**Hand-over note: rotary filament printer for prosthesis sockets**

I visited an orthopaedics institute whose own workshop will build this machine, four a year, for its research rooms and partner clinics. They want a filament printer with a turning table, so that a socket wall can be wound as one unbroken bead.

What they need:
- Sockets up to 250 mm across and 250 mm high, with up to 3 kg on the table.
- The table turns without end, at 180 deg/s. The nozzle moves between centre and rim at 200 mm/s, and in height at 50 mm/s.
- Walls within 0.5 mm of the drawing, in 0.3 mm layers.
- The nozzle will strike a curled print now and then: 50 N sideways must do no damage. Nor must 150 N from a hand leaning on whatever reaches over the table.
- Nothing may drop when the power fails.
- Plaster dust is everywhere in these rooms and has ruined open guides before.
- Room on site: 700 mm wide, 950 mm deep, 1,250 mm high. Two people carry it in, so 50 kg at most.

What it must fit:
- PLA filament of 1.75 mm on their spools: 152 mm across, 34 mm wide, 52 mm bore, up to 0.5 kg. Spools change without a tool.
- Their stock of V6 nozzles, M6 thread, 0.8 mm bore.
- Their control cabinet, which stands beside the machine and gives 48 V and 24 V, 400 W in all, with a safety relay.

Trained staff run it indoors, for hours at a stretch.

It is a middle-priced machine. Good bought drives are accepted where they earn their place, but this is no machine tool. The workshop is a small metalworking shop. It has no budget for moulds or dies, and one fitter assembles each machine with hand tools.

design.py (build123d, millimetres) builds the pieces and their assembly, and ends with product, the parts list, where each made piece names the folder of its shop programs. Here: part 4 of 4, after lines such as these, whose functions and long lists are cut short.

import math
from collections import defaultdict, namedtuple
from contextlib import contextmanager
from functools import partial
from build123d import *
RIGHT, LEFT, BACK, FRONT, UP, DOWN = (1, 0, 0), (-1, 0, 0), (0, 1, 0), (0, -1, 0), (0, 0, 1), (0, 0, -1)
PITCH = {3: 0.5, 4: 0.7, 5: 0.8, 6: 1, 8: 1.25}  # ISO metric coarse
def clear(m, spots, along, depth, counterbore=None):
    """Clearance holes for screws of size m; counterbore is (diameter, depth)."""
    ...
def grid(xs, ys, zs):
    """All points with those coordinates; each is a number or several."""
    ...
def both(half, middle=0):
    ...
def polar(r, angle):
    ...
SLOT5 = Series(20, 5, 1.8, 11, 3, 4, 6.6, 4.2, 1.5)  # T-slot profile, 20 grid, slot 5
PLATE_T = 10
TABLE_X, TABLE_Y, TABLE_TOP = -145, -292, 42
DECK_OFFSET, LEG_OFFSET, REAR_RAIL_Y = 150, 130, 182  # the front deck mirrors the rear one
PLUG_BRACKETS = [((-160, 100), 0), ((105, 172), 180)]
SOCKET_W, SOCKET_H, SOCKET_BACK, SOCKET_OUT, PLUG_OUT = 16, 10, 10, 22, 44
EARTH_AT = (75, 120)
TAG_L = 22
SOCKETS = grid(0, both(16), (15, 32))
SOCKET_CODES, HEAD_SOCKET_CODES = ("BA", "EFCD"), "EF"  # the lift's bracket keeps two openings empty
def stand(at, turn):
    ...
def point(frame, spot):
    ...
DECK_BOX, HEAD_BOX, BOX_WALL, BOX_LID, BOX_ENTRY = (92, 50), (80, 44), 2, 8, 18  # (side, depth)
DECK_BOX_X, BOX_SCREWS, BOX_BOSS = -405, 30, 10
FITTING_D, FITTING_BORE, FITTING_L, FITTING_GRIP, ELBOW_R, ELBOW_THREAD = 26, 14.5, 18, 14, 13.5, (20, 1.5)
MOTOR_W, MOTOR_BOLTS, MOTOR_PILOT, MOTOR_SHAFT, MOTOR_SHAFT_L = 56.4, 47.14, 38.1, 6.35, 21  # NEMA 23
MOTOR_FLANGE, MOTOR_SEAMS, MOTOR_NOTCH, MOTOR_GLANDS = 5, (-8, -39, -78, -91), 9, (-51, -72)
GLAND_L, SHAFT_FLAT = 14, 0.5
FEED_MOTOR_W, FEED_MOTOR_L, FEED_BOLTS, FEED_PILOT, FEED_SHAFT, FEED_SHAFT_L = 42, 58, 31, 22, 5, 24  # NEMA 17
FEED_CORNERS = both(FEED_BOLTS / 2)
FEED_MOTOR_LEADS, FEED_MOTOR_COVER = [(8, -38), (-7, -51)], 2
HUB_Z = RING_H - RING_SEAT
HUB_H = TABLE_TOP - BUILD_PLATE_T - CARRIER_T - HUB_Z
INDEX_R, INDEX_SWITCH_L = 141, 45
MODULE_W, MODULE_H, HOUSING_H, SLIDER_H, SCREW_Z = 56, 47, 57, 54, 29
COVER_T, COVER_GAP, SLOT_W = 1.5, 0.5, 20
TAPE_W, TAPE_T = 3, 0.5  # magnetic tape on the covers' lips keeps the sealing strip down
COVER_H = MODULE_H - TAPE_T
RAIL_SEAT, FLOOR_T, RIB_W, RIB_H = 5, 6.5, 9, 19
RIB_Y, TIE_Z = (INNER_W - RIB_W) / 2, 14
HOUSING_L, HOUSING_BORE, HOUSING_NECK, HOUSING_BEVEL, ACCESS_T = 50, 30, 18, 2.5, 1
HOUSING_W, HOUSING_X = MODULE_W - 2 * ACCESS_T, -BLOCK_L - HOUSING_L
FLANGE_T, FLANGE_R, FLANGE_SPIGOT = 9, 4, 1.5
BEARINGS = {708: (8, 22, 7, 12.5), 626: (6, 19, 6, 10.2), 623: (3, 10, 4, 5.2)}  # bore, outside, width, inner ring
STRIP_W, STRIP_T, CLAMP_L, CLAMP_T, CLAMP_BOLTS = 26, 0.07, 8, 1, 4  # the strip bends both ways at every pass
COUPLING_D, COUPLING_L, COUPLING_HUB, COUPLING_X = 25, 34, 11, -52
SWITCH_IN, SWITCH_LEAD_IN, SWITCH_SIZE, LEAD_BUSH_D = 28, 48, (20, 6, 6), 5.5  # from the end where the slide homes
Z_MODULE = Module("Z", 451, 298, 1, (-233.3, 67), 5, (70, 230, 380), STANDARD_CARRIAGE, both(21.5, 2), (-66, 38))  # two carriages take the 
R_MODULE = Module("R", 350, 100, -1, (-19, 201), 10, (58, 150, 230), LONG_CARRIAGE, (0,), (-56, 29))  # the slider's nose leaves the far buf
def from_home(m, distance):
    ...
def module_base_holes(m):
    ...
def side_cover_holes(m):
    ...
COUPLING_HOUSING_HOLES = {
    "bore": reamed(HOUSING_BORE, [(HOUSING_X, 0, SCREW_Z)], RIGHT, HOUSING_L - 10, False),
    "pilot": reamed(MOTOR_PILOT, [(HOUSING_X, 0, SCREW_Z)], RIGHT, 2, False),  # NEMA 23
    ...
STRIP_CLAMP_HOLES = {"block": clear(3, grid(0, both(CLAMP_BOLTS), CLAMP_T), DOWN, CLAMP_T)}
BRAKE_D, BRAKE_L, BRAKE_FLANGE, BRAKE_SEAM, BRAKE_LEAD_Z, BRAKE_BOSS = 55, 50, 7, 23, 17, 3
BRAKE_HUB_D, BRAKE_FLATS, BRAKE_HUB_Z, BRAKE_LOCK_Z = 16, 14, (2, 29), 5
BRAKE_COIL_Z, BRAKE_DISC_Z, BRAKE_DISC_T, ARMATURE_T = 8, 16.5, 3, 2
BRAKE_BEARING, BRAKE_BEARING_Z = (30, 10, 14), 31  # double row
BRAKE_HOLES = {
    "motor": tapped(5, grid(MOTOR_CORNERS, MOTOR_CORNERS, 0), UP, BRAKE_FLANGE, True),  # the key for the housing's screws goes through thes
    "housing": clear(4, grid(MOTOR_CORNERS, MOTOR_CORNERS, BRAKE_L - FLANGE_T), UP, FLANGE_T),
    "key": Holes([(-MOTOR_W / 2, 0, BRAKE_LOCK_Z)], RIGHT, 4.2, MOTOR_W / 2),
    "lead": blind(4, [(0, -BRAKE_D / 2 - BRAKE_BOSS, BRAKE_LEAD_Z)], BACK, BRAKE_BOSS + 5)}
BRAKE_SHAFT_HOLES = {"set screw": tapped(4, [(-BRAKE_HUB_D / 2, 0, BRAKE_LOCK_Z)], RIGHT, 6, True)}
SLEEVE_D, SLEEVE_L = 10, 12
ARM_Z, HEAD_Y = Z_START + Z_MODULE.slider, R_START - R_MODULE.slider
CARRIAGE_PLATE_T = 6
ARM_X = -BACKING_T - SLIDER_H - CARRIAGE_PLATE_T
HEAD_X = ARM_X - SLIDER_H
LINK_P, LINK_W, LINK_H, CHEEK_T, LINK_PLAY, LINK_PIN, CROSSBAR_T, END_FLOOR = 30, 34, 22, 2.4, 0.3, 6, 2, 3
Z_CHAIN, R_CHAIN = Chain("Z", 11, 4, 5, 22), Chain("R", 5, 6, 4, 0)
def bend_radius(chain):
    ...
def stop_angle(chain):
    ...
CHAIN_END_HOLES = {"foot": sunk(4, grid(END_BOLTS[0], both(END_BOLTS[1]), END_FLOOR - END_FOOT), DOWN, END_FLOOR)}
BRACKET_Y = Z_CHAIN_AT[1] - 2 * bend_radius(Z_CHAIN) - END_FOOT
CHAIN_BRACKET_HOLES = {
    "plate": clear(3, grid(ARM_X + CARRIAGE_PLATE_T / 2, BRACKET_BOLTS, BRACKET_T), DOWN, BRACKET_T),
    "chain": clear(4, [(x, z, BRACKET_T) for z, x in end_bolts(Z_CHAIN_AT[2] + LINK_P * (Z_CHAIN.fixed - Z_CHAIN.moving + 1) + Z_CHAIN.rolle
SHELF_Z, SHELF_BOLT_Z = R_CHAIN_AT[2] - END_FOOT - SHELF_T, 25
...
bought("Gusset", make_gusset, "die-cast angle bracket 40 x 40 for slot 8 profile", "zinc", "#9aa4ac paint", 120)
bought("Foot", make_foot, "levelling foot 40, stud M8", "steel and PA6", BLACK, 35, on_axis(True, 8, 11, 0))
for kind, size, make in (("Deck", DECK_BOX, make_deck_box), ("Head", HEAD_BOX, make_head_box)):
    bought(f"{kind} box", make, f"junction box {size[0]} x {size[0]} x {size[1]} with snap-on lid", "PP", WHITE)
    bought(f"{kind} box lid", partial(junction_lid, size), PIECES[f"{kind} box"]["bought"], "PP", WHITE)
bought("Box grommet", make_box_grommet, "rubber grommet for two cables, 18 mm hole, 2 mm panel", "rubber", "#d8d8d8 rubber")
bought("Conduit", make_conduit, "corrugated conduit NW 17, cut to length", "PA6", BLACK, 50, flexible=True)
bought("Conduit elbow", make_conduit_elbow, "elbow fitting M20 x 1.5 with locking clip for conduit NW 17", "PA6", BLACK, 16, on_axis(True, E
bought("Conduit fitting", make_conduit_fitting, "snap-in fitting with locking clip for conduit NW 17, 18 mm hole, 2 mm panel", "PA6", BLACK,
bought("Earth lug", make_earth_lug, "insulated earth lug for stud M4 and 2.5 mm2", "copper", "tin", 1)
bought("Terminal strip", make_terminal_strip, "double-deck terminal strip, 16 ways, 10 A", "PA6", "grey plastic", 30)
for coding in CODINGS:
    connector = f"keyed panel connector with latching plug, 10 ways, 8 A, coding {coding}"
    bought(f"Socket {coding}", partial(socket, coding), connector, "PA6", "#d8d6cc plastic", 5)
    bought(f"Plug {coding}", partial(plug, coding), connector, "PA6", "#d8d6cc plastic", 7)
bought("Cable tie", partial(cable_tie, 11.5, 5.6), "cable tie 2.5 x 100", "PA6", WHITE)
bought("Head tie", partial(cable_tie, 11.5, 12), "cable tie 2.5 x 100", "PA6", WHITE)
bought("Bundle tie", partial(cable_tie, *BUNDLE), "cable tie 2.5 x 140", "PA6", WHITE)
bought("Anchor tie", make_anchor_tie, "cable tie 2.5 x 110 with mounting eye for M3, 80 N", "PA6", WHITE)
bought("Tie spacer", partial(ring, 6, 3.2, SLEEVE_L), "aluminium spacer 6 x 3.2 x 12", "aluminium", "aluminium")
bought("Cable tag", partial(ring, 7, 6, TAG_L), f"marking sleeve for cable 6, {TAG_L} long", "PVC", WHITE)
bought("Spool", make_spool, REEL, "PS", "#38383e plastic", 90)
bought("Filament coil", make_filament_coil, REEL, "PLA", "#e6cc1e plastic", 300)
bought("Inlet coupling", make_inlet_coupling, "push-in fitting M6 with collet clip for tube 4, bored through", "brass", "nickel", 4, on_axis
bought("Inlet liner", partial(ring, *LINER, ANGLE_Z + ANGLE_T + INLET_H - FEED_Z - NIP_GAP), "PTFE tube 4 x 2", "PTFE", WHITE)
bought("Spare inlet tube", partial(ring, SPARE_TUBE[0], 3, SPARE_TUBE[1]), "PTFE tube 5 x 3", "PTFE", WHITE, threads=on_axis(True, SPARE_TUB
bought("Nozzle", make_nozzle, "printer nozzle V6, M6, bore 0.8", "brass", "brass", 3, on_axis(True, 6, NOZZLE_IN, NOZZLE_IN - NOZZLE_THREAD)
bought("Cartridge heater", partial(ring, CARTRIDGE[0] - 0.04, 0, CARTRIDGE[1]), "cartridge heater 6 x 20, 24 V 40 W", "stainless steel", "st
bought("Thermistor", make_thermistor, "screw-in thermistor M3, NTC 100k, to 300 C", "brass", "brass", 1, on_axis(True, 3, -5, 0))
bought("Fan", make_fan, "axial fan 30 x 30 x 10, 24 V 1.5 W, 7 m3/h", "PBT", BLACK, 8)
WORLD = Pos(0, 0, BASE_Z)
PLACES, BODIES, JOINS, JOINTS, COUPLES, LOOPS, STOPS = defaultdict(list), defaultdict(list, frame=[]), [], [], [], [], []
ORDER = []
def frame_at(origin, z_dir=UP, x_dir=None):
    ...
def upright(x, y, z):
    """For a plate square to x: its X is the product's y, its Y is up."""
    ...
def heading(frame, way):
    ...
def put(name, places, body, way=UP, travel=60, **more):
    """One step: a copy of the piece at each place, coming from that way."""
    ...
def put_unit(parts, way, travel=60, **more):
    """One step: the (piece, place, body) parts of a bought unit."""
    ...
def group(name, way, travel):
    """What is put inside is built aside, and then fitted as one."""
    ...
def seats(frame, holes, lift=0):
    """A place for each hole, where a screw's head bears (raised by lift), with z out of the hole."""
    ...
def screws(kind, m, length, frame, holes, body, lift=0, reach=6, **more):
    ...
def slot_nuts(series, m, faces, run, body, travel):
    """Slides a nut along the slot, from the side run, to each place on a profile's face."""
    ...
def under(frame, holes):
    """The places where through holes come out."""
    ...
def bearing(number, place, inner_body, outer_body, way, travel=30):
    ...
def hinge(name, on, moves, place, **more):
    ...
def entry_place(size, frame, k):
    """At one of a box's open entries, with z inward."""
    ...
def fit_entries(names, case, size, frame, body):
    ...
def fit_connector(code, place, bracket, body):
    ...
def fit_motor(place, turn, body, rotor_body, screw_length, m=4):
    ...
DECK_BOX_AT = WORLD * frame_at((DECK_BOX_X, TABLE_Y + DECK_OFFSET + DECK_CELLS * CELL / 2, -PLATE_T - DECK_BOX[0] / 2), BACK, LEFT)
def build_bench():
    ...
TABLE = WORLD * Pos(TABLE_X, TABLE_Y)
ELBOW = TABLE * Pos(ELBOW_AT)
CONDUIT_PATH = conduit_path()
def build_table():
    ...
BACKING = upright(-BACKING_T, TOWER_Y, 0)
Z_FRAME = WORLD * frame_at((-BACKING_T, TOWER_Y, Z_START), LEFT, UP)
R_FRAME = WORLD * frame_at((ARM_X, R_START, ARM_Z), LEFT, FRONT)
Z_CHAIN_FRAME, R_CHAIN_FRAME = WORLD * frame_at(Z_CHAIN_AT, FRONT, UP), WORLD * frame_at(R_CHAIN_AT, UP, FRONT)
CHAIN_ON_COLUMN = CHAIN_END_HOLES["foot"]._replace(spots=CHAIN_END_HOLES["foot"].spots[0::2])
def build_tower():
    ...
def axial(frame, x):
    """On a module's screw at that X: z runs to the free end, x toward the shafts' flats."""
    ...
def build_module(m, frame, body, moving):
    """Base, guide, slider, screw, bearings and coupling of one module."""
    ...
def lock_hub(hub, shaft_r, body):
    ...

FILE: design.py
def cover_module(m, frame, body, moving, lead_way):
    """Screws a module down and closes it; lead_way is the length of the hole that its switch's lead passes."""
    out, lead = heading(frame, UP), module_base_holes(m)["switch lead"]
    screws("cap", 4, 25, frame, module_base_holes(m)["mount"], body)
    put("Lead bush", seats(frame, lead), body, out, 15)
    put("Lead bush", seats(frame, lead, -lead_way)[0] * Rot(180, 0, 0), body, heading(frame, DOWN), 20)
    for side in (-1, 1):
        cover = frame * frame_at((m.length / 2, side * MODULE_W / 2, COVER_H), (0, -side, 0), DOWN)
        outward = heading(cover, DOWN)
        with group(f"{m.name} cover {'left' if side > 0 else 'right'}", outward, 22):
            sheet = put(f"{m.name} side cover", cover, body)
            JOINS.append([put(f"{m.name} magnetic tape", frame * Pos(m.length / 2, side * (SLOT_W + TAPE_W) / 2, COVER_H), body, out, 10), sheet, "glue"])
        screws("button", 3, 6, cover, side_cover_holes(m)["blocks"], body)
        for half in (-1, 1):
            put("Access cover", frame * frame_at((0, side * (HOUSING_W + ACCESS_T) / 2 + half * ACCESS_T / 2, SCREW_Z), (0, -half, 0), RIGHT), body, outward, 20)
        screws("button", 3, 6, frame, COUPLING_HOUSING_HOLES["left cover" if side > 0 else "right cover"], body, ACCESS_T)
    middle = frame * Pos(m.slider, 0, 0)
    put("Strip guide", middle, moving, out)
    put(f"{m.name} sealing strip", middle, body, out)
    for x in clamp_places(m):
        clamp = frame * Pos(x, 0, MODULE_H + STRIP_T)
        put("Strip clamp", clamp, body, out)
        screws("button", 3, 6, clamp, STRIP_CLAMP_HOLES["block"], body)
    put("Slider cover", middle, moving, out)


BRAKE_AT, R_FLANGE = axial(Z_FRAME, HOUSING_X - BRAKE_L), axial(R_FRAME, HOUSING_X - FLANGE_T)


def build_z_axis():
    with group("Z module", LEFT, 40):
        build_module(Z_MODULE, Z_FRAME, "frame", "arm")
        inside = [("Brake coil", BRAKE_COIL_Z, "frame"), ("Brake armature", BRAKE_DISC_Z - ARMATURE_T - 0.1, "frame"), ("Brake disc", BRAKE_DISC_Z, "Z screw"), ("Brake bearing", BRAKE_BEARING_Z, "frame")]
        put_unit([("Brake body", BRAKE_AT, "frame"), ("Brake shaft", BRAKE_AT, "Z screw"), *((name, BRAKE_AT * Pos(0, 0, z), body) for name, z, body in inside)], DOWN, 40)
        for spots, side in ((BRAKE_HOLES["housing"].spots[:2], 1), (BRAKE_HOLES["housing"].spots[2:], -1)):  # they come in from the side, between the flanges
            screws("cap", 4, 16, BRAKE_AT, BRAKE_HOLES["housing"]._replace(spots=spots), "frame", path=[(0, 0, -20), (0, 30 * side, 0)])
        lock_hub(axial(Z_FRAME, COUPLING_X), MOTOR_SHAFT / 2 - SHAFT_FLAT, "Z screw")
        motor = fit_motor(BRAKE_AT * Rot(0, 0, 180), 180, "frame", "Z screw", 12, 5)  # to change it, the backing plate is slid up by 10
        screws("set", 4, 5, BRAKE_AT, BRAKE_SHAFT_HOLES["set screw"], "Z screw", MOTOR_SHAFT / 2 - SHAFT_FLAT + 5 - BRAKE_HUB_D / 2, MOTOR_W / 2)
    cover_module(Z_MODULE, Z_FRAME, "frame", "arm", RIB_H)
    return motor


CARRIAGE_AT = upright(ARM_X, 0, ARM_Z)
BRACKET_AT = WORLD * frame_at((0, BRACKET_Y, ARM_Z), FRONT, RIGHT)
SHELF_AT = WORLD * stand((ARM_X, 0, SHELF_Z), 180)


def build_arm():
    put("Carriage plate", CARRIAGE_AT, "arm", LEFT)
    screws("sunk", 4, 12, CARRIAGE_AT, CARRIAGE_PLATE_HOLES["slider"], "arm")
    with group("R module", LEFT, 40):
        build_module(R_MODULE, R_FRAME, "arm", "head")
        put("Motor flange", R_FLANGE, "arm", BACK, 20)
        motor = fit_motor(R_FLANGE, 90, "arm", "R screw", 20)
        lock_hub(axial(R_FRAME, COUPLING_X), MOTOR_SHAFT / 2 - SHAFT_FLAT, "R screw")
    cover_module(R_MODULE, R_FRAME, "arm", "head", RIB_H + CARRIAGE_PLATE_T)
    put("Chain bracket", BRACKET_AT, "arm", FRONT)
    screws("cap", 3, 12, BRACKET_AT, CHAIN_BRACKET_HOLES["plate"], "arm")
    put("Chain shelf", SHELF_AT, "arm", DOWN, 40)
    screws("cap", 4, 10, SHELF_AT, CHAIN_SHELF_HOLES["plate"], "arm")
    return motor


# ---------------------------------------------------------------- head
SLIDER_PLATE_AT, BAR_AT = upright(HEAD_X - SLIDER_PLATE_T, HEAD_Y, ARM_Z), upright(BAR_X, BAR_Y, ARM_Z)
TOW_AT = WORLD * Pos(HEAD_RAIL_X, TOW_Y, TOW_Z)
ANGLE_AT = WORLD * frame_at((BAR_X, ANGLE_Y[0], ANGLE_Z), BACK, LEFT)
FEED_AT = upright(FEED_X, FEED_Y, FEED_Z)
SPRING_AT = FEED_AT * frame_at((SPRING_SEAT, SPRING_Y, LEVER_Z + LEVER_T / 2), LEFT)
HOT_AT = WORLD * stand((NOZZLE_X, NOZZLE_Y, HOT_Z), HOT_TURN)
HEATER_AT = HOT_AT * Pos(0, 0, HEATER_Z)
FAN_PLACE = HOT_AT * frame_at((FAN_AT[0], SHROUD_Y[1], FAN_AT[1]), BACK, LEFT)
BOX_ARM_AT, HEAD_BOX_AT = upright(HEAD_X, HEAD_BOX_Y, HEAD_BOX_Z), WORLD * frame_at((HEAD_X, HEAD_BOX_Y, HEAD_BOX_Z), LEFT, FRONT)
BOARD_AT = HEAD_BOX_AT * Pos(0, 0, BOX_BOSS)
SPOOL_AT = WORLD * frame_at((BAR_X - AXLE_COLLAR_T, BAR_Y, SPOOL_Z), LEFT, FRONT)
GUIDE_AT = WORLD * Pos(BAR_X, NOZZLE_Y, GUIDE_Z)
HOLDER_AT = WORLD * Pos(BAR_X, BAR_Y, HOT_Z)
HEAD_PLUGS_AT = upright(HEAD_X + BOX_ARM_T, HEAD_PLUGS_Y, HEAD_PLUGS_Z)
HEAD_SOCKETS_AT = [HEAD_PLUGS_AT * Pos(spot) * Rot(-90, 0, 0) for spot in HEAD_SOCKETS]


def build_extruder():
    put("Feed block", FEED_AT, "head")
    wheel_at, lever_at = FEED_AT * Pos(0, 0, WHEEL_START), FEED_AT * Pos(IDLER_X, 0, LEVER_Z)
    with group("feed motor", LEFT, 40):
        motor = put_unit([("Feed motor case", FEED_AT, "head"), ("Feed motor rotor", FEED_AT, "feed"),
                          *(("Feed motor tie", FEED_AT * frame_at(spot, DOWN), "head") for spot in grid(FEED_CORNERS, FEED_CORNERS, 1 - FEED_MOTOR_L))], LEFT)[:2]
        put("Feed wheel", wheel_at, "feed", RIGHT, 20)
        screws("set", 3, 3, wheel_at, FEED_WHEEL_HOLES["set screw"], "feed", FEED_SHAFT / 2 - SHAFT_FLAT + 3 - WHEEL_D / 2)
    screws("cap", 3, 30, FEED_AT, FEED_BLOCK_HOLES["motor"], "head")
    pivot_at, idler_at = lever_at * Pos(0, -LEVER_ARM, -LEVER_LIFT), lever_at * Pos(0, 0, LEVER_T + IDLER_LIFT)
    put("Pivot shim", pivot_at, "head", RIGHT, 20)
    with group("idler", RIGHT, 20):
        put("Idler lever", lever_at, "lever")
        put("Idler shim", lever_at * Pos(0, 0, LEVER_T), "lever", RIGHT, 10)
        bearing(623, idler_at, "lever", "idler", RIGHT)
        screws("button", 3, 8, lever_at, IDLER_LEVER_HOLES["idler"], "lever", IDLER_LIFT + BEARINGS[623][2])
    put(bought("Pivot screw", make_pivot_screw, "shoulder screw 4 x 6, M3", "steel", "blackened steel", 1.5, on_axis(True, 3, -5, 0)), pivot_at, "head", RIGHT, 25)
    put("Idler spring", SPRING_AT, "head", FRONT, 20)
    put("Washer M3", SPRING_AT * Pos(0, 0, SPRING_L), "lever", FRONT, 20)
    screws("cap", 3, 35, FEED_AT, FEED_BLOCK_HOLES["spring"], "lever", SPRING_L + 0.5)
    hinge("E", "head", "feed", FEED_AT)
    hinge("idler lever", "head", "lever", pivot_at, range=[-2.3, 2.3])
    hinge("idler", "lever", "idler", idler_at)
    return motor


def build_hot_end():
    put("Heat sink", HOT_AT, "head")
    put("Heat break", HEATER_AT * Pos(0, 0, HEATER_H / 2 - BREAK_FOOT), "head", DOWN, 25)
    put("Heater block", HEATER_AT, "head", DOWN, 15)
    put("Nozzle", HEATER_AT * Pos(0, 0, -HEATER_H / 2), "head", DOWN, 15)
    put("Cartridge heater", HEATER_AT * frame_at((HEATER_X[0], 0, 0), RIGHT), "head", heading(HOT_AT, LEFT), 25)
    screws("set", 3, 6, HEATER_AT, HEATER_BLOCK_HOLES["set screw"], "head", CARTRIDGE[0] / 2 - 0.02 + 6 - HEATER_Y[1])
    put("Thermistor", seats(HEATER_AT, HEATER_BLOCK_HOLES["thermistor"]), "head", heading(HOT_AT, LEFT), 10)
    with group("stem", UP, 25):
        put("Stem", HOT_AT * Pos(0, 0, -STEM_IN_SINK), "head")
        put("Stem nut", HOT_AT, "head", DOWN, 25)
        put("Stem holder", HOLDER_AT, "head", UP, 70)
        put("Stem nut", HOT_AT * Pos(0, 0, STEM_L - STEM_IN_SINK - STEM_THREADS[1]), "head", UP, 30)
    put("Spare inlet tube", HOT_AT * Pos(SPARE_INLET_X, 0, -SPARE_TUBE_IN), "head", UP, 70)
    put("Fan shroud", HOT_AT, "head", heading(HOT_AT, BACK), 30)
    screws("button", 3, 8, HOT_AT, SHROUD_HOLES["sink"], "head")
    put("Fan", FAN_PLACE, "head", heading(HOT_AT, BACK), 20)
    put("Fan guard", FAN_PLACE * Pos(0, 0, FAN_T), "head", heading(HOT_AT, BACK), 20)
    screws("tapping", 2.9, 19, FAN_PLACE, FAN_HOLES["shroud"], "head", GUARD_T)

def build_head():
    with group("head", LEFT, 150):
        put("Head rail", WORLD * frame_at((HEAD_RAIL_X, BAR_Y - BAR_W / 2, HEAD_RAIL_Z), BACK, UP), "head")
        sleeves = seats(TOW_AT, TOW_PLATE_HOLES["rail"], -TOW_T - SLEEVE_L)
        slot_nuts(SLOT5, 5, under(SLIDER_PLATE_AT, SLIDER_PLATE_HOLES["rail"]) + under(BAR_AT, HEAD_BAR_HOLES["rail"]) + sleeves, FRONT, "head", HEAD_RAIL_L)
        put("Slider plate", SLIDER_PLATE_AT, "head", LEFT)
        screws("cap", 5, 14, SLIDER_PLATE_AT, SLIDER_PLATE_HOLES["rail"], "head")
        screws("button", 4, 6, SLIDER_PLATE_AT, SLIDER_PLATE_HOLES["spare"], "head")
        put("Head bar", BAR_AT, "head", LEFT)
        screws("sunk", 5, 16, BAR_AT, HEAD_BAR_HOLES["rail"], "head")
        put("Spacer sleeve", sleeves, "head")
        put("Tow plate", TOW_AT, "head")
        put("Washer M5", seats(TOW_AT, TOW_PLATE_HOLES["rail"]), "head")
        screws("cap", 5, 25, TOW_AT, TOW_PLATE_HOLES["rail"], "head", 1)
        put("Filament guide", GUIDE_AT, "head", LEFT)
        screws("cap", 4, 16, GUIDE_AT, GUIDE_HOLES["bar"], "head")
        with group("print head", LEFT, 60):
            motor = build_extruder()
            with group("hot end", DOWN, 20):
                build_hot_end()
            put("Head angle", ANGLE_AT, "head")
            screws("cap", 3, 10, ANGLE_AT, HEAD_ANGLE_HOLES["block"], "head")
            inlet = put("Inlet coupling", seats(ANGLE_AT, HEAD_ANGLE_HOLES["inlet"])[0], "head")
            JOINS.append([inlet, put("Inlet liner", WORLD * Pos(NOZZLE_X, NOZZLE_Y, FEED_Z + NIP_GAP), "head"), "clamp"])
        screws("button", 4, 25, HOLDER_AT, STEM_HOLDER_HOLES["bar"], "head")
        screws("cap", 4, 12, ANGLE_AT, HEAD_ANGLE_HOLES["bar"], "head")
        screws("tapping", 2.9, 16, BAR_AT, HEAD_BAR_HOLES["shroud"], "head")
        put("Box arm", BOX_ARM_AT, "head", RIGHT)
        screws("cap", 4, 12, BOX_ARM_AT, BOX_ARM_HOLES["bar"], "head")
        bracket = put("Head plug bracket", HEAD_PLUGS_AT, "head", RIGHT)
        screws("cap", 3, 5, HEAD_PLUGS_AT, HEAD_BRACKET_HOLES["foot"], "head")
        for place, code in zip(HEAD_SOCKETS_AT, HEAD_SOCKET_CODES):
            fit_connector(code, place, bracket, "head")
        case = put("Head box", HEAD_BOX_AT, "head", LEFT, 120)
        screws("button", 4, 6, BOX_ARM_AT, clear(4, grid(both(BOX_SCREWS / 2), 0, -BOX_WALL), UP, BOX_WALL), "head")
        fit_entries(("Box grommet",) * 2, case, HEAD_BOX, HEAD_BOX_AT, "head")
        put("Head board", BOARD_AT, "head", LEFT, 120)
        screws("tapping", 2.9, 9.5, BOARD_AT, BOARD_HOLES["box"], "head")
        put("Head box lid", HEAD_BOX_AT, "head", LEFT, 80)
    screws("cap", 4, 12, SLIDER_PLATE_AT, SLIDER_PLATE_HOLES["slider"], "head")
    return motor


def hang_spool():
    reel, cap_at = SPOOL_AT * stand((0, 0, SPOOL_PLAY), 10), SPOOL_AT * Pos(0, 0, AXLE_L)
    screws("hex", 8, SPOOL_STUD_L, BAR_AT, HEAD_BAR_HOLES["spool"], "head")  # stands out of the bar as a stud
    axle = put("Spool axle", SPOOL_AT, "head", LEFT)
    put("Wide washer M8", SPOOL_AT, "head", LEFT)
    put("Nut M8", SPOOL_AT * Pos(0, 0, 2), "head", LEFT)
    put_unit([("Spool", reel, "spool"), ("Filament coil", reel * Pos(0, 0, SPOOL_FLANGE), "spool")], LEFT)
    cap = put("Spool cap", cap_at, "spool cap", LEFT)
    engaged = SPOOL_STUD_L - BAR_T - AXLE_COLLAR_T - AXLE_L + SPOOL_CAP_IN
    JOINTS.append({"name": "spool cap", "type": "screw", "on": "head", "moves": "spool cap", "at": point(cap_at, (0, 0, 0)), "axis": LEFT, "pitch": PITCH[8],
                   "range": [0, 360 * engaged / PITCH[8]], "comes_out": True, "holds_by": [cap, axle]})
    hinge("spool", "head", "spool", reel)


# ---------------------------------------------------------------- drag chains
def solve(rising, low, high):
    """Where a rising function passes zero."""
    for _ in range(30):
        middle = (low + high) / 2
        low, high = (middle, high) if rising(middle) < 0 else (low, middle)
    return middle


def chain_pins(chain, shift=0):
    """The pins in the chain's plane, with the moving end shifted along the fixed run."""
    r, shift = bend_radius(chain), shift + chain.rolled
    end = (LINK_P * (chain.fixed - chain.moving + 1) + shift, 2 * r)

    def laid(straight):
        def on_path(u):
            turn = min(max(u - straight, 0) / r, math.pi)
            return (min(u, straight) + r * math.sin(turn) - max(u - straight - math.pi * r, 0), r - r * math.cos(turn))

        run, pins = 0, [(0, 0)]
        for _ in range(chain.fixed + chain.bend + chain.moving - 1):
            run = solve(lambda u: math.dist(on_path(u), pins[-1]) - LINK_P, run + 0.9 * LINK_P, run + 1.1 * LINK_P)
            pins.append(on_path(run))
        return pins

    while True:  # where the bend reaches the end link, it opens a little
        pins = laid(solve(lambda straight: laid(straight)[-1][0] - end[0], *both(5, LINK_P * chain.fixed + shift / 2)))
        if abs(end[1] - pins[-1][1]) < 0.001:
            return [*pins, (end[0] - LINK_P, end[1])]
        r += (end[1] - pins[-1][1]) / 2


def link_angles(pins):
    return [math.degrees(math.atan2(abs(b[1] - a[1]), b[0] - a[0])) for a, b in zip(pins, pins[1:])]


def chain_bends(chain, shift=0):
    angles = link_angles(chain_pins(chain, shift))
    return {f"{chain.name} chain {k}": b - a for k, (a, b) in enumerate(zip(angles, angles[1:-1]), 1)}


def build_chain(chain, frame, body, moving, way):
    """Gives the body and the place of each link."""
    pins, bends = chain_pins(chain), chain_bends(chain)
    places = [frame * Pos(round(x, 4), 0, round(z, 4)) * Rot(0, -round(angle, 3), 0) for (x, z), angle in zip(pins, link_angles(pins))]
    bodies = [body, *bends, moving]
    put(f"{chain.name} chain end link", places[0], body, way, 80)
    for place, link in zip(places[1:], bodies[1:]):
        put(f"{chain.name} chain link" if link in bends else f"{chain.name} chain end link", place, link, way, 80, in_place="opened")
    for (name, bent), on, place in zip(bends.items(), bodies, places[1:]):
        hinge(name, on, name, place * frame_at((0, 0, 0), FRONT), range=[round(-1 - bent), round(stop_angle(chain) - bent, 1)], limp=True)
    LOOPS.append({"between": bodies[-2:], "at": point(places[-1], (0, 0, 0)), "axis": heading(frame, FRONT)})
    return list(zip(bodies, places))


def screw_end_link(link, frame, holes, length):
    """Screws an end link down where the plate has holes."""
    body, place = link
    foot = CHAIN_END_HOLES["foot"]
    used = [min(foot.spots, key=lambda s: math.dist(point(place, s), point(frame, spot))) for spot in holes.spots]
    screws("sunk", 4, length, place, foot._replace(spots=used), body, reach=LINK_H)


build_bench()
C_MOTOR, C_CASE = build_table()
build_tower()
with group("Z axis", LEFT, 40):
    put("Backing plate", BACKING, "frame")
    Z_MOTOR, Z_CASE = build_z_axis()
screws("cap", 5, 16, BACKING, BACKING_PLATE_HOLES["columns"], "frame")
R_MOTOR, R_CASE = build_arm()
E_MOTOR = build_head()
Z_LINKS = build_chain(Z_CHAIN, Z_CHAIN_FRAME, "frame", "arm", RIGHT)
screw_end_link(Z_LINKS[0], Z_CHAIN_FRAME, CHAIN_ON_COLUMN, 12)
screw_end_link(Z_LINKS[-1], BRACKET_AT, CHAIN_BRACKET_HOLES["chain"], 12)
put("Washer M4", seats(BRACKET_AT, CHAIN_BRACKET_HOLES["chain"]), "arm", FRONT, 10)
put("Nut M4", seats(BRACKET_AT, CHAIN_BRACKET_HOLES["chain"], 0.8), "arm", FRONT, 10)
R_LINKS = build_chain(R_CHAIN, R_CHAIN_FRAME, "arm", "head", LEFT)
screw_end_link(R_LINKS[0], SHELF_AT, CHAIN_SHELF_HOLES["chain"], 8)
screw_end_link(R_LINKS[-1], TOW_AT, TOW_PLATE_HOLES["chain"], 8)
put("Tie spacer", seats(CARRIAGE_AT, CARRIAGE_PLATE_HOLES["ties"]), "arm", UP, 20)
put("Anchor tie", [WORLD * Pos(ANCHOR_X, y, ANCHOR_Z) for y in ANCHOR_Y], "arm", UP, 20)
screws("cap", 3, 20, CARRIAGE_AT, CARRIAGE_PLATE_HOLES["ties"], "arm", SLEEVE_L + ANCHOR_EYE_T)
hang_spool()


# ================================================================ cables
CABLES = []
POWER, SIGNAL, THIN, CORE = 6, 5.5, 3.5, 1.6  # diameters
SHEATH, GREEN, GREY = "#2a2a2e rubber", "#2f8a4a rubber", "#8c9298 rubber"


def on(body, *spots, frame=WORLD):
    return [(body, Vector(point(frame, spot))) for spot in spots]


def cable(d, finish, route):
    spots = [spot for _, spot in route]
    legs = [(b - a).normalized() / (b - a).length for a, b in zip(spots, spots[1:])]
    ways = [(a + b).normalized() for a, b in zip([legs[0], *legs], [*legs, legs[-1]])]
    CABLES.append({"d": d, "finish": finish, "through": [[body, [round(v, 2) for v in spot], [round(v, 3) for v in way]] for (body, spot), way in zip(route, ways)]})
    return CABLES[-1]["through"]


def beside(route, lane, across=RIGHT):
    """One cable of a bundle that follows the route; lane is its place in the bundle's section."""
    out, across = [], Vector(across)
    for k, (body, spot) in enumerate(route):
        way = (route[min(k + 1, len(route) - 1)][1] - route[max(k - 1, 0)][1]).normalized()
        across = (across - way * across.dot(way)).normalized()
        out.append((body, spot + across * lane[0] + way.cross(across) * lane[1]))
    return out


def tie(name, route, k):
    """Puts a tie round all that follows the route, at one of its points."""
    (body, centre), (_, edge) = route[k], beside(route, (1, 0))[k]
    put(name, frame_at(centre, route[k + 1][1] - route[k - 1][1], edge - centre), body, in_place="tied")


def tag(through, k):
    """Slips a marking sleeve over a cable, at one of its points."""
    body, spot, way = through[k]
    put("Cable tag", frame_at(spot, way) * Pos(0, 0, -TAG_L / 2), body, in_place="threaded")


def tie_together(name, cables, stop):
    """Puts a tie round those cables where they pass that point of a route."""
    body, near = stop
    passing = [min(through, key=lambda p: (Vector(p[1]) - near).length) for through in cables]
    spots, ways = ([Vector(p[k]) for p in passing] for k in (1, 2))
    way, across = sum(ways, Vector()).normalized(), spots[1] - spots[0]
    put(name, frame_at(sum(spots, Vector()) / len(spots), way, across - way * across.dot(way)), body, in_place="tied")


def in_chain(links):
    inside = [stop for body, place in links for stop in on(body, (LINK_P / 2, 0, 0), frame=place)]
    return on(links[0][0], (-10, 0, 0), frame=links[0][1]) + inside + on(links[-1][0], (LINK_P + 5, 0, 0), frame=links[-1][1])


def at_gland(body, case, k):
    return on(body, *grid(0, (-MOTOR_W / 2 - 4, -MOTOR_W / 2 - GLAND_L - 3), MOTOR_GLANDS[k]), frame=case)


def at_socket(bracket, k, xs=(1, SOCKET_BACK + 3)):
    return on("frame", *grid(xs, *SOCKETS[k][1:]), frame=WORLD * stand(*PLUG_BRACKETS[bracket]))


def at_switch(m, body, frame):
    end, hole = from_home(m, SWITCH_IN + SWITCH_SIZE[0] / 2), from_home(m, SWITCH_LEAD_IN)
    return on(body, (end, RIB_Y, RIB_H + 4), ((end + 2 * hole) / 3, RIB_Y, RIB_H + 6), *grid(hole, RIB_Y, (RIB_H + 1, RIB_H / 2, 0)), frame=frame)


def at_board(header, pin=0):
    x, y = BOARD_PLUGS[header]
    return on("head", (x + 2.5 * pin, y, BOARD_T + 1), (x + 2.5 * pin, y, BOARD_T + 8), frame=BOARD_AT)


# Z motor, encoder, brake and home switch, to the left plug bracket; the spare lengths lie coiled on the base plate.
Z_POWER = at_gland("frame", Z_CASE, 0) + on("frame", (-100, 65, 47), (-114, 73, 41), (-124, 77, 38), (-134, 81, 35)) + at_socket(0, 1)[::-1]
Z_SIGNAL = at_gland("frame", Z_CASE, 1) + on("frame", (-112, 58, 34), (-134, 35, 32), (-126, 6, 18), (-98, -2, 7), (-82, 22, 8), (-98, 46, 18), (-124, 40, 22), (-126, 12, 10), (-102, -10, 4),
                                             (-76, 8, 3), (-80, 44, 6), (-98, 68, 13), (-114, 77, 15), (-124, 80, 15), (-134, 83, 15)) + at_socket(0, 0)[::-1]
for d, route in ((POWER, Z_POWER), (SIGNAL, Z_SIGNAL)):
    tag(cable(d, SHEATH, route), -4)
cable(THIN, SHEATH, on("frame", (0, 4 - BRAKE_D / 2, BRAKE_LEAD_Z), (0, -4 - BRAKE_D / 2, BRAKE_LEAD_Z), frame=BRAKE_AT)
      + on("frame", (-81, 62, 104), (-80, 68, 74), (-92, 92, 46), (-122, 93, 40)) + at_socket(0, 1)[::-1])
SPARE_LEAD = [(-106 + 76 * math.cos(k * math.pi / 4), 176 + 40 * math.sin(k * math.pi / 4), 46 - 0.7 * k) for k in range(1, 19)]
cable(2.8, "#2a9fe0 rubber", at_switch(Z_MODULE, "frame", Z_FRAME)
      + on("frame", (-4, 82, 629), (-1, 75, 629), (8, 68, 626), (18, 64, 600), (20, 62, 520), (20, 62, 240), (30, 64, 120), (50, 74, 50), (54, 122, 44), (36, 160, 46), (-8, 180, 46),
           *SPARE_LEAD, (-150, 180, 24), (-112, 138, 15), (-120, 106, 22)) + at_socket(0, 0)[::-1])
# From those plugs the cables drop behind the deck toward the cabinet.
for k, x in enumerate((-238, -246)):
    _, y, z = SOCKETS[k]
    y += PLUG_BRACKETS[0][0][1]
    drop = on("frame", (x + 8, y, z - 14), *grid(x, y, (z - 45, z - 60, z - 75)), (x + 10, y, -130), (x + 16, y + 30, -190), (x + 16, REAR_RAIL_Y, -205))
    tag(cable(POWER, SHEATH, at_socket(0, k, (-PLUG_OUT, -PLUG_OUT - 4)) + drop), 4)

# From the rear plug bracket, up the column and through the Z chain, then over the arm.
UP_THE_COLUMN = on("frame", (62, 140, 26), (60, 80, 38), (55, 25, 66), (53, -3, 107), (45, -11, 148), (27, -12, 200), (15, -12, 240)) + in_chain(Z_LINKS)
IN_THE_ANCHORS = grid(ANCHOR_X - ANCHOR_REACH, (ANCHOR_Y[0], sum(ANCHOR_Y) / 2, ANCHOR_Y[1]), ANCHOR_Z + ANCHOR_RISE)
OVER_THE_ARM = on("arm", (6, -82, 455), (-8, -58, 446), (-19, -33, 462), (-26, -24, 496), (-38, -22, 537), (-52, 0, 566), *IN_THE_ANCHORS, (-62, 148, 568), (-47, 166, 528), (-50, 172, 470))
TRUNK = UP_THE_COLUMN + OVER_THE_ARM
for k, lane in enumerate(((7, POWER / 2), (7, -POWER / 2))):  # R motor and encoder
    cable(POWER, SHEATH, at_socket(1, 2 + k) + beside(TRUNK + on("arm", (-66, 200, 434), (-88, 244, 432)), lane) + on("arm", (-97, 274 + 20 * k, 452 - 4 * k)) + at_gland("arm", R_CASE, k)[::-1])
cable(2.8, SHEATH, at_socket(1, 3) + beside(TRUNK[:-3], (3.5, 0)) + on("arm", (-69, 128, 570), (-55, 127, 563), (-48, 112, 551), (-59, 102, 546)) + at_switch(R_MODULE, "arm", R_FRAME)[::-1])
# On through the R chain to the head: feed motor, its encoder, and the head board.
TO_THE_HEAD = in_chain(R_LINKS) + on("head", (-176, 6, 592), (-157, 15, 590), (-139, 6, 592), (-133, -14, 595), (-132, -48, 595), (-131, -68, 586), (-131, -76, 564), (-131, -76, 530))
SHORT_LOOP = on("arm", (-74, 154, 424), (-116, 134, 404), (-155, 130, 405), (-177, 139, 426), (-183, 136, 458), (-183, 93, 478), (-183, 44, 479))
LONG_LOOP = on("arm", (-62, 146, 400), (-104, 120, 362), (-140, 124, 368), (-166, 140, 392), (-182, 150, 430), (-183, 132, 466), (-183, 93, 479), (-183, 44, 479))
TO_THE_PLUGS = (on("head", (-133, -79, 490), (-110, -75, 462), (-106, -50, 440), (-103, -42, 410)),
                on("head", (-132, -72, 492), (-108, -66, 470), (-98, -38, 446), (-102, -28, 408), (-102, -42, 380)))
TO_THE_BOX = (on("head", (-125, -60, 508), (-138, -49, 486)), on("head", (-125, -69, 504), (-138, -56, 484)))
FEED_LOOP = on("head", (-85, -170, 379), (-98, -201, 373), (-133, -206, 374), (-171, -186, 386))
FEED_CABLES, FEED_LEADS, BOARD_CABLES = [], [], []
for k, (y, z) in enumerate(FEED_MOTOR_LEADS):
    lane = (-7, POWER / 2 - POWER * k)
    route = at_socket(1, k) + beside(TRUNK + LONG_LOOP[:3], lane) + beside(LONG_LOOP[3:] + TO_THE_HEAD, (3.25, -lane[1])) + TO_THE_PLUGS[k]
    FEED_CABLES.append(cable(POWER, SHEATH, route + on("head", *grid((SOCKET_BACK + 3, 1), 0, 0), frame=HEAD_SOCKETS_AT[k])))
    route = on("head", *grid((-PLUG_OUT, -PLUG_OUT - 6), 0, 0), frame=HEAD_SOCKETS_AT[k]) + beside(FEED_LOOP, (0, lane[1]))
    FEED_LEADS.append(cable(POWER, SHEATH, route + on("head", *grid((-FEED_MOTOR_W / 2 - 24, -FEED_MOTOR_W / 2 - 5), y, z), frame=FEED_AT)))
for k, (d, finish) in enumerate(((POWER, GREY), (SIGNAL, GREEN))):
    lane = (0, POWER / 2 - POWER * k)
    inlet = on("head", *grid(HEAD_BOX[0] / 5 - lane[1], (HEAD_BOX[0] / 2 + 10, HEAD_BOX[0] / 2 - 6), entry_height(HEAD_BOX)), frame=HEAD_BOX_AT)
    route = at_socket(1, k) + beside(TRUNK + SHORT_LOOP[:2], lane) + beside(SHORT_LOOP[2:] + TO_THE_HEAD, (-3.25, lane[1])) + TO_THE_BOX[k]
    BOARD_CABLES.append(cable(d, finish, route + inlet + at_board("supply", 4 * k)[:1]))
for k in (3, 4, 5, 7, len(UP_THE_COLUMN) + 1):
    tie("Bundle tie", TRUNK, k)
for stop in (SHORT_LOOP[5], TO_THE_HEAD[-8], TO_THE_HEAD[-5]):
    tie_together("Head tie", FEED_CABLES + BOARD_CABLES, stop)
for pair, stops in ((FEED_LEADS, (FEED_LOOP[0], FEED_LOOP[2])), (BOARD_CABLES, SHORT_LOOP[3:4]), (FEED_CABLES, LONG_LOOP[2:3])):
    for stop in stops:
        tie_together("Cable tie", pair, stop)

# Heater, thermistor and fan, two cores each, out of the head box's underside.
for pin, side in enumerate((-1, 1)):
    def outlet(x):
        return on("head", *grid(HEAD_BOX[0] / 5 + x + side, (6 - HEAD_BOX[0] / 2, -4 - HEAD_BOX[0] / 2), entry_height(HEAD_BOX)), frame=HEAD_BOX_AT)

    cable(2.2, "red silicone", at_board("heater", pin) + outlet(-4) + beside(on("head", (-152, -52, 350), (-184, -60, 330), (-194, -66, 308), (-182, -64, 290)), (0, 1.2 * side))
          + on("head", *grid((HEATER_X[0] - 6, HEATER_X[0]), 0, 1.2 * side), frame=HEATER_AT))
    cable(1, SHEATH, at_board("thermistor", pin) + outlet(0) + beside(on("head", (-164, -58, 350), (-195, -70, 344), (-211, -70, 333), (-200, -60, 324), (-184, -52, 300)), (0, 0.5 * side))
          + on("head", *grid((HEATER_X[0] - 12, HEATER_X[0] - 4), THERMISTOR_Y, 0.5 * side), frame=HEATER_AT))
    spare = [(-176 - 11 * math.sin(k * math.pi / 3), -58 + 0.6 * k, 359 + 17 * math.cos(k * math.pi / 3)) for k in range(14, 2, -1)]
    cable(CORE, SHEATH, at_board("fan", pin) + outlet(4) + on("head", (-156, -50 + side, 346)) + beside(on("head", *spare[::-1]), (0.9 * side, 0), BACK)
          + on("head", *grid(side, (FAN_W / 2 + 8, FAN_W / 2), FAN_T / 2), frame=FAN_PLACE))

# The table's motor, encoder and index switch: up through the mount and along the conduit to the terminal strip in the deck box.
IN_THE_ELBOW = on("frame", (0, 0, -30), (0, 0, -PLATE_T), *((0, ELBOW_R + y, z) for y, z in (polar(ELBOW_R, a) for a in (180, 135, 90))), frame=ELBOW)
IN_THE_CONDUIT = IN_THE_ELBOW + [("frame", CONDUIT_PATH @ (k / 40)) for k in range(1, 41)] + on("frame", (0, 0, 4), (0, 0, 12), frame=entry_place(DECK_BOX, DECK_BOX_AT, 0))
for k in range(2):
    cable(POWER, SHEATH, at_gland("frame", C_CASE, k) + on("frame", (72 + 8 * k, 16, -118 - 16 * k), (85 + 8 * k, 40, -70), frame=TABLE) + beside(IN_THE_CONDUIT, (POWER * k - POWER / 2, -1.3)))
cable(THIN, SHEATH, on("frame", *grid(INDEX_R, 0, (HUB_Z + HUB_H - 5 - INDEX_SWITCH_L, -40)), (122, 30, -62), (97, 51, -52), frame=TABLE) + beside(IN_THE_CONDUIT, (0, 2.6)))
# From the strip a motor cable and a signal cable (encoder and index) go to the cabinet.
for side in (-1, 1):
    cable(POWER, SHEATH, on("frame", *grid(side * 3.25, 0, (12, -4, -20)), frame=entry_place(DECK_BOX, DECK_BOX_AT, 1))
          + on("frame", *((x - side * 3.25, y, z) for x, y, z in ((-416, -20, -165), (-400, 50, -200), (-390, REAR_RAIL_Y, -205)))))
cable(3.6, "#9acd32 plastic", on("frame", (0, 18, 2.8), (0, 60, 5), (0, 86, 5), (0, 104, -18), (0, 104, -205), frame=WORLD * Pos(EARTH_AT)))  # protective earth, 2.5 mm2

cable(FILAMENT_D, "#e6cc1e plastic", on("head", (-156, BAR_Y + 58, SPOOL_Z - 44), (-148, NOZZLE_Y + 10, GUIDE_Z + 26), *grid(NOZZLE_X, NOZZLE_Y, (GUIDE_Z + 4, GUIDE_Z - 6, FEED_Z, HOT_Z + HEATER_Z - 6))))


SHOW_STEP = 2.5


def travel(start, end, seconds):
    count = max(1, math.ceil(max(abs(end[axis] - start[axis]) for axis in "ZR") / SHOW_STEP))
    drawn = {**chain_bends(Z_CHAIN), **chain_bends(R_CHAIN)}
    for k in range(1, count + 1):
        pose = {axis: start[axis] + (end[axis] - start[axis]) * k / count for axis in end}
        bent = {**chain_bends(Z_CHAIN, pose["Z"]), **chain_bends(R_CHAIN, pose["R"])}
        pose |= {"idler": -pose["E"] * WHEEL_D / BEARINGS[623][1], "spool": -pose["E"] * WHEEL_D / COIL_D, **{name: bent[name] - drawn[name] for name in bent}}
        yield {"move": {name: round(value, 3) for name, value in pose.items()}, "seconds": round(seconds / count, 3), "steady": True}


PRINT_JOB = [(0, 0, 0, 0, 0), (-233.2, 200, 0, 0, 1.8), (-233.2, 165, 360, -540, 1.2), (-134, 135, 1440, -2160, 3.2), (66, -18, 1440, -2160, 1.6), (0, 0, 1440, -2160, 0.6)]
SHOW = [move for a, b in zip(PRINT_JOB, PRINT_JOB[1:]) for move in travel(dict(zip("ZRCE", a)), dict(zip("ZRCE", b)), b[-1])] if __name__ == "__main__" else []

def copies(name):
    piece = SHAPES[name]()
    return [place * piece for place in PLACES[name]]


if __name__ == "__main__":
    assembly = Compound(children=[
        *copies("Rear rail"),  # Rear rail
        *copies("Leg"),  # Leg
        *copies("Cap screw M8x40"),  # Cap screw M8x40
        *copies("Floor rail"),  # Floor rail
        *copies("Deck"),  # Deck
        *copies("Slot 8 nut M8"),  # Slot 8 nut M8
        *copies("Foot"),  # Foot
        *copies("Slot 8 nut M4"),  # Slot 8 nut M4
        *copies("Deck box"),  # Deck box
        *copies("Button screw M4x12"),  # Button screw M4x12
        *copies("Conduit fitting"),  # Conduit fitting
        *copies("Box grommet"),  # Box grommet
        *copies("Terminal strip"),  # Terminal strip
        *copies("Tapping screw 2.9x9.5"),  # Tapping screw 2.9x9.5
        *copies("Deck box lid"),  # Deck box lid
        *copies("Table mount"),  # Table mount
        *copies("Conduit elbow"),  # Conduit elbow
        *copies("Gearbox housing"),  # Gearbox housing
        *copies("Gearbox output"),  # Gearbox output
        *copies("Gearbox input"),  # Gearbox input
        *copies("Countersunk screw M5x16"),  # Countersunk screw M5x16
        *copies("Motor stator"),  # Motor stator
        *copies("Motor rotor"),  # Motor rotor
        *copies("Motor front shield"),  # Motor front shield
        *copies("Motor rear housing"),  # Motor rear housing
        *copies("Motor cap"),  # Motor cap
        *copies("Motor encoder"),  # Motor encoder
        *copies("Motor bearing"),  # Motor bearing
        *copies("Motor gland"),  # Motor gland
        *copies("Cap screw M4x12"),  # Cap screw M4x12
        *copies("Table bearing outer ring"),  # Table bearing outer ring
        *copies("Table bearing inner ring"),  # Table bearing inner ring
        *copies("Cap screw M5x16"),  # Cap screw M5x16
        *copies("Index switch"),  # Index switch
        *copies("Lock nut"),  # Lock nut
        *copies("Set screw M6x10"),  # Set screw M6x10
        *copies("Cap screw M8x20"),  # Cap screw M8x20
        *copies("Conduit"),  # Conduit
        *copies("Table hub"),  # Table hub
        *copies("Set screw M6x12"),  # Set screw M6x12
        *copies("Table carrier"),  # Table carrier
        *copies("Cap screw M4x6"),  # Cap screw M4x6
        *copies("Countersunk screw M5x35"),  # Countersunk screw M5x35
        *copies("Build plate"),  # Build plate
        *copies("Countersunk screw M4x12"),  # Countersunk screw M4x12
        *copies("Slot 8 nut M5"),  # Slot 8 nut M5
        *copies("Base plate"),  # Base plate
        *copies("Column"),  # Column
        *copies("Cap screw M8x30"),  # Cap screw M8x30
        *copies("Cap screw M5x20"),  # Cap screw M5x20
        *copies("Gusset"),  # Gusset
        *copies("Washer M8"),  # Washer M8
        *copies("Button screw M8x18"),  # Button screw M8x18
        *copies("Button screw M8x16"),  # Button screw M8x16
        *copies("Washer M4"),  # Washer M4
        *copies("Earth lug"),  # Earth lug
        *copies("Cap screw M4x8"),  # Cap screw M4x8
        *copies("Plug bracket"),  # Plug bracket
        *copies("Socket B"),  # Socket B
        *copies("Plug B"),  # Plug B
        *copies("Socket A"),  # Socket A
        *copies("Plug A"),  # Plug A
        *copies("Socket C"),  # Socket C
        *copies("Plug C"),  # Plug C
        *copies("Socket D"),  # Socket D
        *copies("Plug D"),  # Plug D
        *copies("Socket E"),  # Socket E
        *copies("Plug E"),  # Plug E
        *copies("Socket F"),  # Socket F
        *copies("Plug F"),  # Plug F
        *copies("Spacer sleeve"),  # Spacer sleeve
        *copies("Backing plate"),  # Backing plate
        *copies("Z module base"),  # Z module base
        *copies("Z guide rail"),  # Z guide rail
        *copies("Z guide carriage"),  # Z guide carriage
        *copies("Cap screw M3x10"),  # Cap screw M3x10
        *copies("Z slider"),  # Z slider
        *copies("Cap screw M3x20"),  # Cap screw M3x20
        *copies("Z ball screw"),  # Z ball screw
        *copies("Z ball nut"),  # Z ball nut
        *copies("Cap screw M3x12"),  # Cap screw M3x12
        *copies("Bearing block"),  # Bearing block
        *copies("Cap screw M4x25"),  # Cap screw M4x25
        *copies("Bearing 708 inner ring"),  # Bearing 708 inner ring
        *copies("Bearing 708 outer ring"),  # Bearing 708 outer ring
        *copies("Spindle nut"),  # Spindle nut
        *copies("Nip shim"),  # Nip shim
        *copies("Coupling housing"),  # Coupling housing
        *copies("Cap screw M4x40"),  # Cap screw M4x40
        *copies("Coupling screw hub"),  # Coupling screw hub
        *copies("Coupling spider"),  # Coupling spider
        *copies("Coupling motor hub"),  # Coupling motor hub
        *copies("Set screw M4x8"),  # Set screw M4x8
        *copies("End block"),  # End block
        *copies("Cap screw M4x20"),  # Cap screw M4x20
        *copies("Bearing 626 inner ring"),  # Bearing 626 inner ring
        *copies("Bearing 626 outer ring"),  # Bearing 626 outer ring
        *copies("E clip"),  # E clip
        *copies("End cap"),  # End cap
        *copies("End cap screw"),  # End cap screw
        *copies("Stop screw"),  # Stop screw
        *copies("Nut M4"),  # Nut M4
        *copies("Z buffer"),  # Z buffer
        *copies("Home switch"),  # Home switch
        *copies("Brake body"),  # Brake body
        *copies("Brake shaft"),  # Brake shaft
        *copies("Brake coil"),  # Brake coil
        *copies("Brake armature"),  # Brake armature
        *copies("Brake disc"),  # Brake disc
        *copies("Brake bearing"),  # Brake bearing
        *copies("Cap screw M4x16"),  # Cap screw M4x16
        *copies("Cap screw M5x12"),  # Cap screw M5x12
        *copies("Set screw M4x5"),  # Set screw M4x5
        *copies("Lead bush"),  # Lead bush
        *copies("Z side cover"),  # Z side cover
        *copies("Z magnetic tape"),  # Z magnetic tape
        *copies("Button screw M3x6"),  # Button screw M3x6
        *copies("Access cover"),  # Access cover
        *copies("Strip guide"),  # Strip guide
        *copies("Z sealing strip"),  # Z sealing strip
        *copies("Strip clamp"),  # Strip clamp
        *copies("Slider cover"),  # Slider cover
        *copies("Carriage plate"),  # Carriage plate
        *copies("R module base"),  # R module base
        *copies("R guide rail"),  # R guide rail
        *copies("R guide carriage"),  # R guide carriage
        *copies("R slider"),  # R slider
        *copies("R ball screw"),  # R ball screw
        *copies("R ball nut"),  # R ball nut
        *copies("R buffer"),  # R buffer
        *copies("Motor flange"),  # Motor flange
        *copies("R side cover"),  # R side cover
        *copies("R magnetic tape"),  # R magnetic tape
        *copies("R sealing strip"),  # R sealing strip
        *copies("Chain bracket"),  # Chain bracket
        *copies("Chain shelf"),  # Chain shelf
        *copies("Cap screw M4x10"),  # Cap screw M4x10
        *copies("Head rail"),  # Head rail
        *copies("Slot 5 nut M5"),  # Slot 5 nut M5
        *copies("Slider plate"),  # Slider plate
        *copies("Cap screw M5x14"),  # Cap screw M5x14
        *copies("Button screw M4x6"),  # Button screw M4x6
        *copies("Head bar"),  # Head bar
        *copies("Tow plate"),  # Tow plate
        *copies("Washer M5"),  # Washer M5
        *copies("Cap screw M5x25"),  # Cap screw M5x25
        *copies("Filament guide"),  # Filament guide
        *copies("Feed block"),  # Feed block
        *copies("Feed motor case"),  # Feed motor case
        *copies("Feed motor rotor"),  # Feed motor rotor
        *copies("Feed motor tie"),  # Feed motor tie
        *copies("Feed wheel"),  # Feed wheel
        *copies("Set screw M3x3"),  # Set screw M3x3
        *copies("Cap screw M3x30"),  # Cap screw M3x30
        *copies("Pivot shim"),  # Pivot shim
        *copies("Idler lever"),  # Idler lever
        *copies("Idler shim"),  # Idler shim
        *copies("Bearing 623 inner ring"),  # Bearing 623 inner ring
        *copies("Bearing 623 outer ring"),  # Bearing 623 outer ring
        *copies("Button screw M3x8"),  # Button screw M3x8
        *copies("Pivot screw"),  # Pivot screw
        *copies("Idler spring"),  # Idler spring
        *copies("Washer M3"),  # Washer M3
        *copies("Cap screw M3x35"),  # Cap screw M3x35
        *copies("Heat sink"),  # Heat sink
        *copies("Heat break"),  # Heat break
        *copies("Heater block"),  # Heater block
        *copies("Nozzle"),  # Nozzle
        *copies("Cartridge heater"),  # Cartridge heater
        *copies("Set screw M3x6"),  # Set screw M3x6
        *copies("Thermistor"),  # Thermistor
        *copies("Stem"),  # Stem
        *copies("Stem nut"),  # Stem nut
        *copies("Stem holder"),  # Stem holder
        *copies("Spare inlet tube"),  # Spare inlet tube
        *copies("Fan shroud"),  # Fan shroud
        *copies("Fan"),  # Fan
        *copies("Fan guard"),  # Fan guard
        *copies("Tapping screw 2.9x19"),  # Tapping screw 2.9x19
        *copies("Head angle"),  # Head angle
        *copies("Inlet coupling"),  # Inlet coupling
        *copies("Inlet liner"),  # Inlet liner
        *copies("Button screw M4x25"),  # Button screw M4x25
        *copies("Tapping screw 2.9x16"),  # Tapping screw 2.9x16
        *copies("Box arm"),  # Box arm
        *copies("Head plug bracket"),  # Head plug bracket
        *copies("Cap screw M3x5"),  # Cap screw M3x5
        *copies("Head box"),  # Head box
        *copies("Head board"),  # Head board
        *copies("Head box lid"),  # Head box lid
        *copies("Z chain end link"),  # Z chain end link
        *copies("Z chain link"),  # Z chain link
        *copies("R chain end link"),  # R chain end link
        *copies("R chain link"),  # R chain link
        *copies("Countersunk screw M4x8"),  # Countersunk screw M4x8
        *copies("Hexagon screw M8x45"),  # Hexagon screw M8x45
        *copies("Tie spacer"),  # Tie spacer
        *copies("Anchor tie"),  # Anchor tie
        *copies("Spool axle"),  # Spool axle
        *copies("Wide washer M8"),  # Wide washer M8
        *copies("Nut M8"),  # Nut M8
        *copies("Spool"),  # Spool
        *copies("Filament coil"),  # Filament coil
        *copies("Spool cap"),  # Spool cap
        *copies("Cable tag"),  # Cable tag
        *copies("Bundle tie"),  # Bundle tie
        *copies("Head tie"),  # Head tie
        *copies("Cable tie"),  # Cable tie
    ])

    product = {
        "name": "Rotary filament printer for prostheses, one tower",
        "yearly": 4,
        "pieces": PIECES,
        "bodies": BODIES,
        "joins": JOINS,
        "joints": JOINTS,
        "stops": STOPS,
        "loops": LOOPS,
        "couples": COUPLES,
        "bends": [[f"{m.name} sealing strip-1", other] for k, m in enumerate((Z_MODULE, R_MODULE), 1) for other in (f"{m.name} slider-1", f"Strip guide-{k}", f"Slider cover-{k}")],
        "springs": [{"copy": "Idler spring-1", "from": ["head", point(SPRING_AT, (0, 0, 0))], "to": ["lever", point(SPRING_AT, (0, 0, SPRING_L))]}],
        # At speed the 56 mm motors give 0.45 N m (0.6 on the table), which is 250 N on a 10 mm lead; the drivers limit both slides to 500 N.
        # The brake holds 630 N. Both slides home away from the print, Z first.
        "drives": [{"joint": "C", "by": C_MOTOR, "rated": 10, "peak": 20, "speed": 180},
                   {"joint": "Z", "by": Z_MOTOR, "rated": 250, "peak": 500, "speed": 50, "brake": True},
                   {"joint": "R", "by": R_MOTOR, "rated": 200, "peak": 500, "speed": 200},
                   {"joint": "E", "by": E_MOTOR, "rated": 0.35, "peak": 0.42, "speed": 110}],
        "tools": [{"on": "Nozzle-1", "at": point(HEATER_AT, (0, 0, -HEATER_H / 2 - NOZZLE_OUT)), "payload_kg": 0.5},
                  {"on": "Build plate-1", "at": point(TABLE, (0, 0, TABLE_TOP)), "payload_kg": 3}],
        # The cabinet, which is left out, feeds the plugs on the base plate and the terminal strip in the deck box.
        # 24 V 3 A, cabinet supply through the same relay: heater 1.7 A, brake 0.3 A. 24 V 1 A, unswitched: the three switches, and the fan (0.06 A), which runs on after a stop.
        # Both supplies are protected extra-low voltage, fused in the cabinet; the base plate has an earth wire on a screw of its own.
        # 5 V 0.2 A, from each driver: its encoder.
        # C motor, C encoder, index switch: driver C and its home input; two cables to the deck box, conduit.
        # Z motor, Z encoder, Z brake, Z home switch: driver Z, its brake output and its home input; left plug bracket.
        # R motor, R encoder, R home switch: driver R and its home input; rear plug bracket, Z chain.
        # E motor, E encoder: driver E; rear plug bracket, both chains, head plug bracket.
        # Heater, thermistor, fan: head board (fuse, heater switch), from the controller's two PWM outputs (heater, fan) and analogue input;
        # grey cable (24 V, heater PWM, fan) and green cable (thermistor), both chains. Over 290 C, or with the thermistor open, the controller drops the safety relay.
        # Stop button, on the cabinet: two channels to the safety relay, which drops 48 V and the switched 24 V, so the brake closes.
        # Motor cores are 0.5 mm2, on plugs for 8 A; heater cores 0.25 mm2, on board plugs for 3 A and more. An encoder takes six ways, a switch three, a brake two.
        # A plug fits only a socket of its own coding, and the board's four plugs all differ.
        "cables": CABLES,
        "order": ORDER,
        "show": SHOW,
        "carries": [{"on": ["Build plate-1"], "newtons": 30}],
        "spec": {"grams": 39000,
                 "volts": 48, "watts": 400, "hot": {"Cartridge heater-1": 280},
                 "loads": [{"on": "Nozzle-1", "newtons": 50, "way": BACK}, {"on": "End cap-2", "newtons": 150, "way": DOWN}],  # the nozzle strikes the print; a hand leans on the arm
                 "flows": [{"of": "air", "bar": 0.001, "in": point(FAN_PLACE, (0, 0, -3)), "out": point(HOT_AT * Pos(0, 0, JET_AIM), (0, *polar(DUCT_Y + 3, JET_ANGLE))), "bore": 4}]},
    }
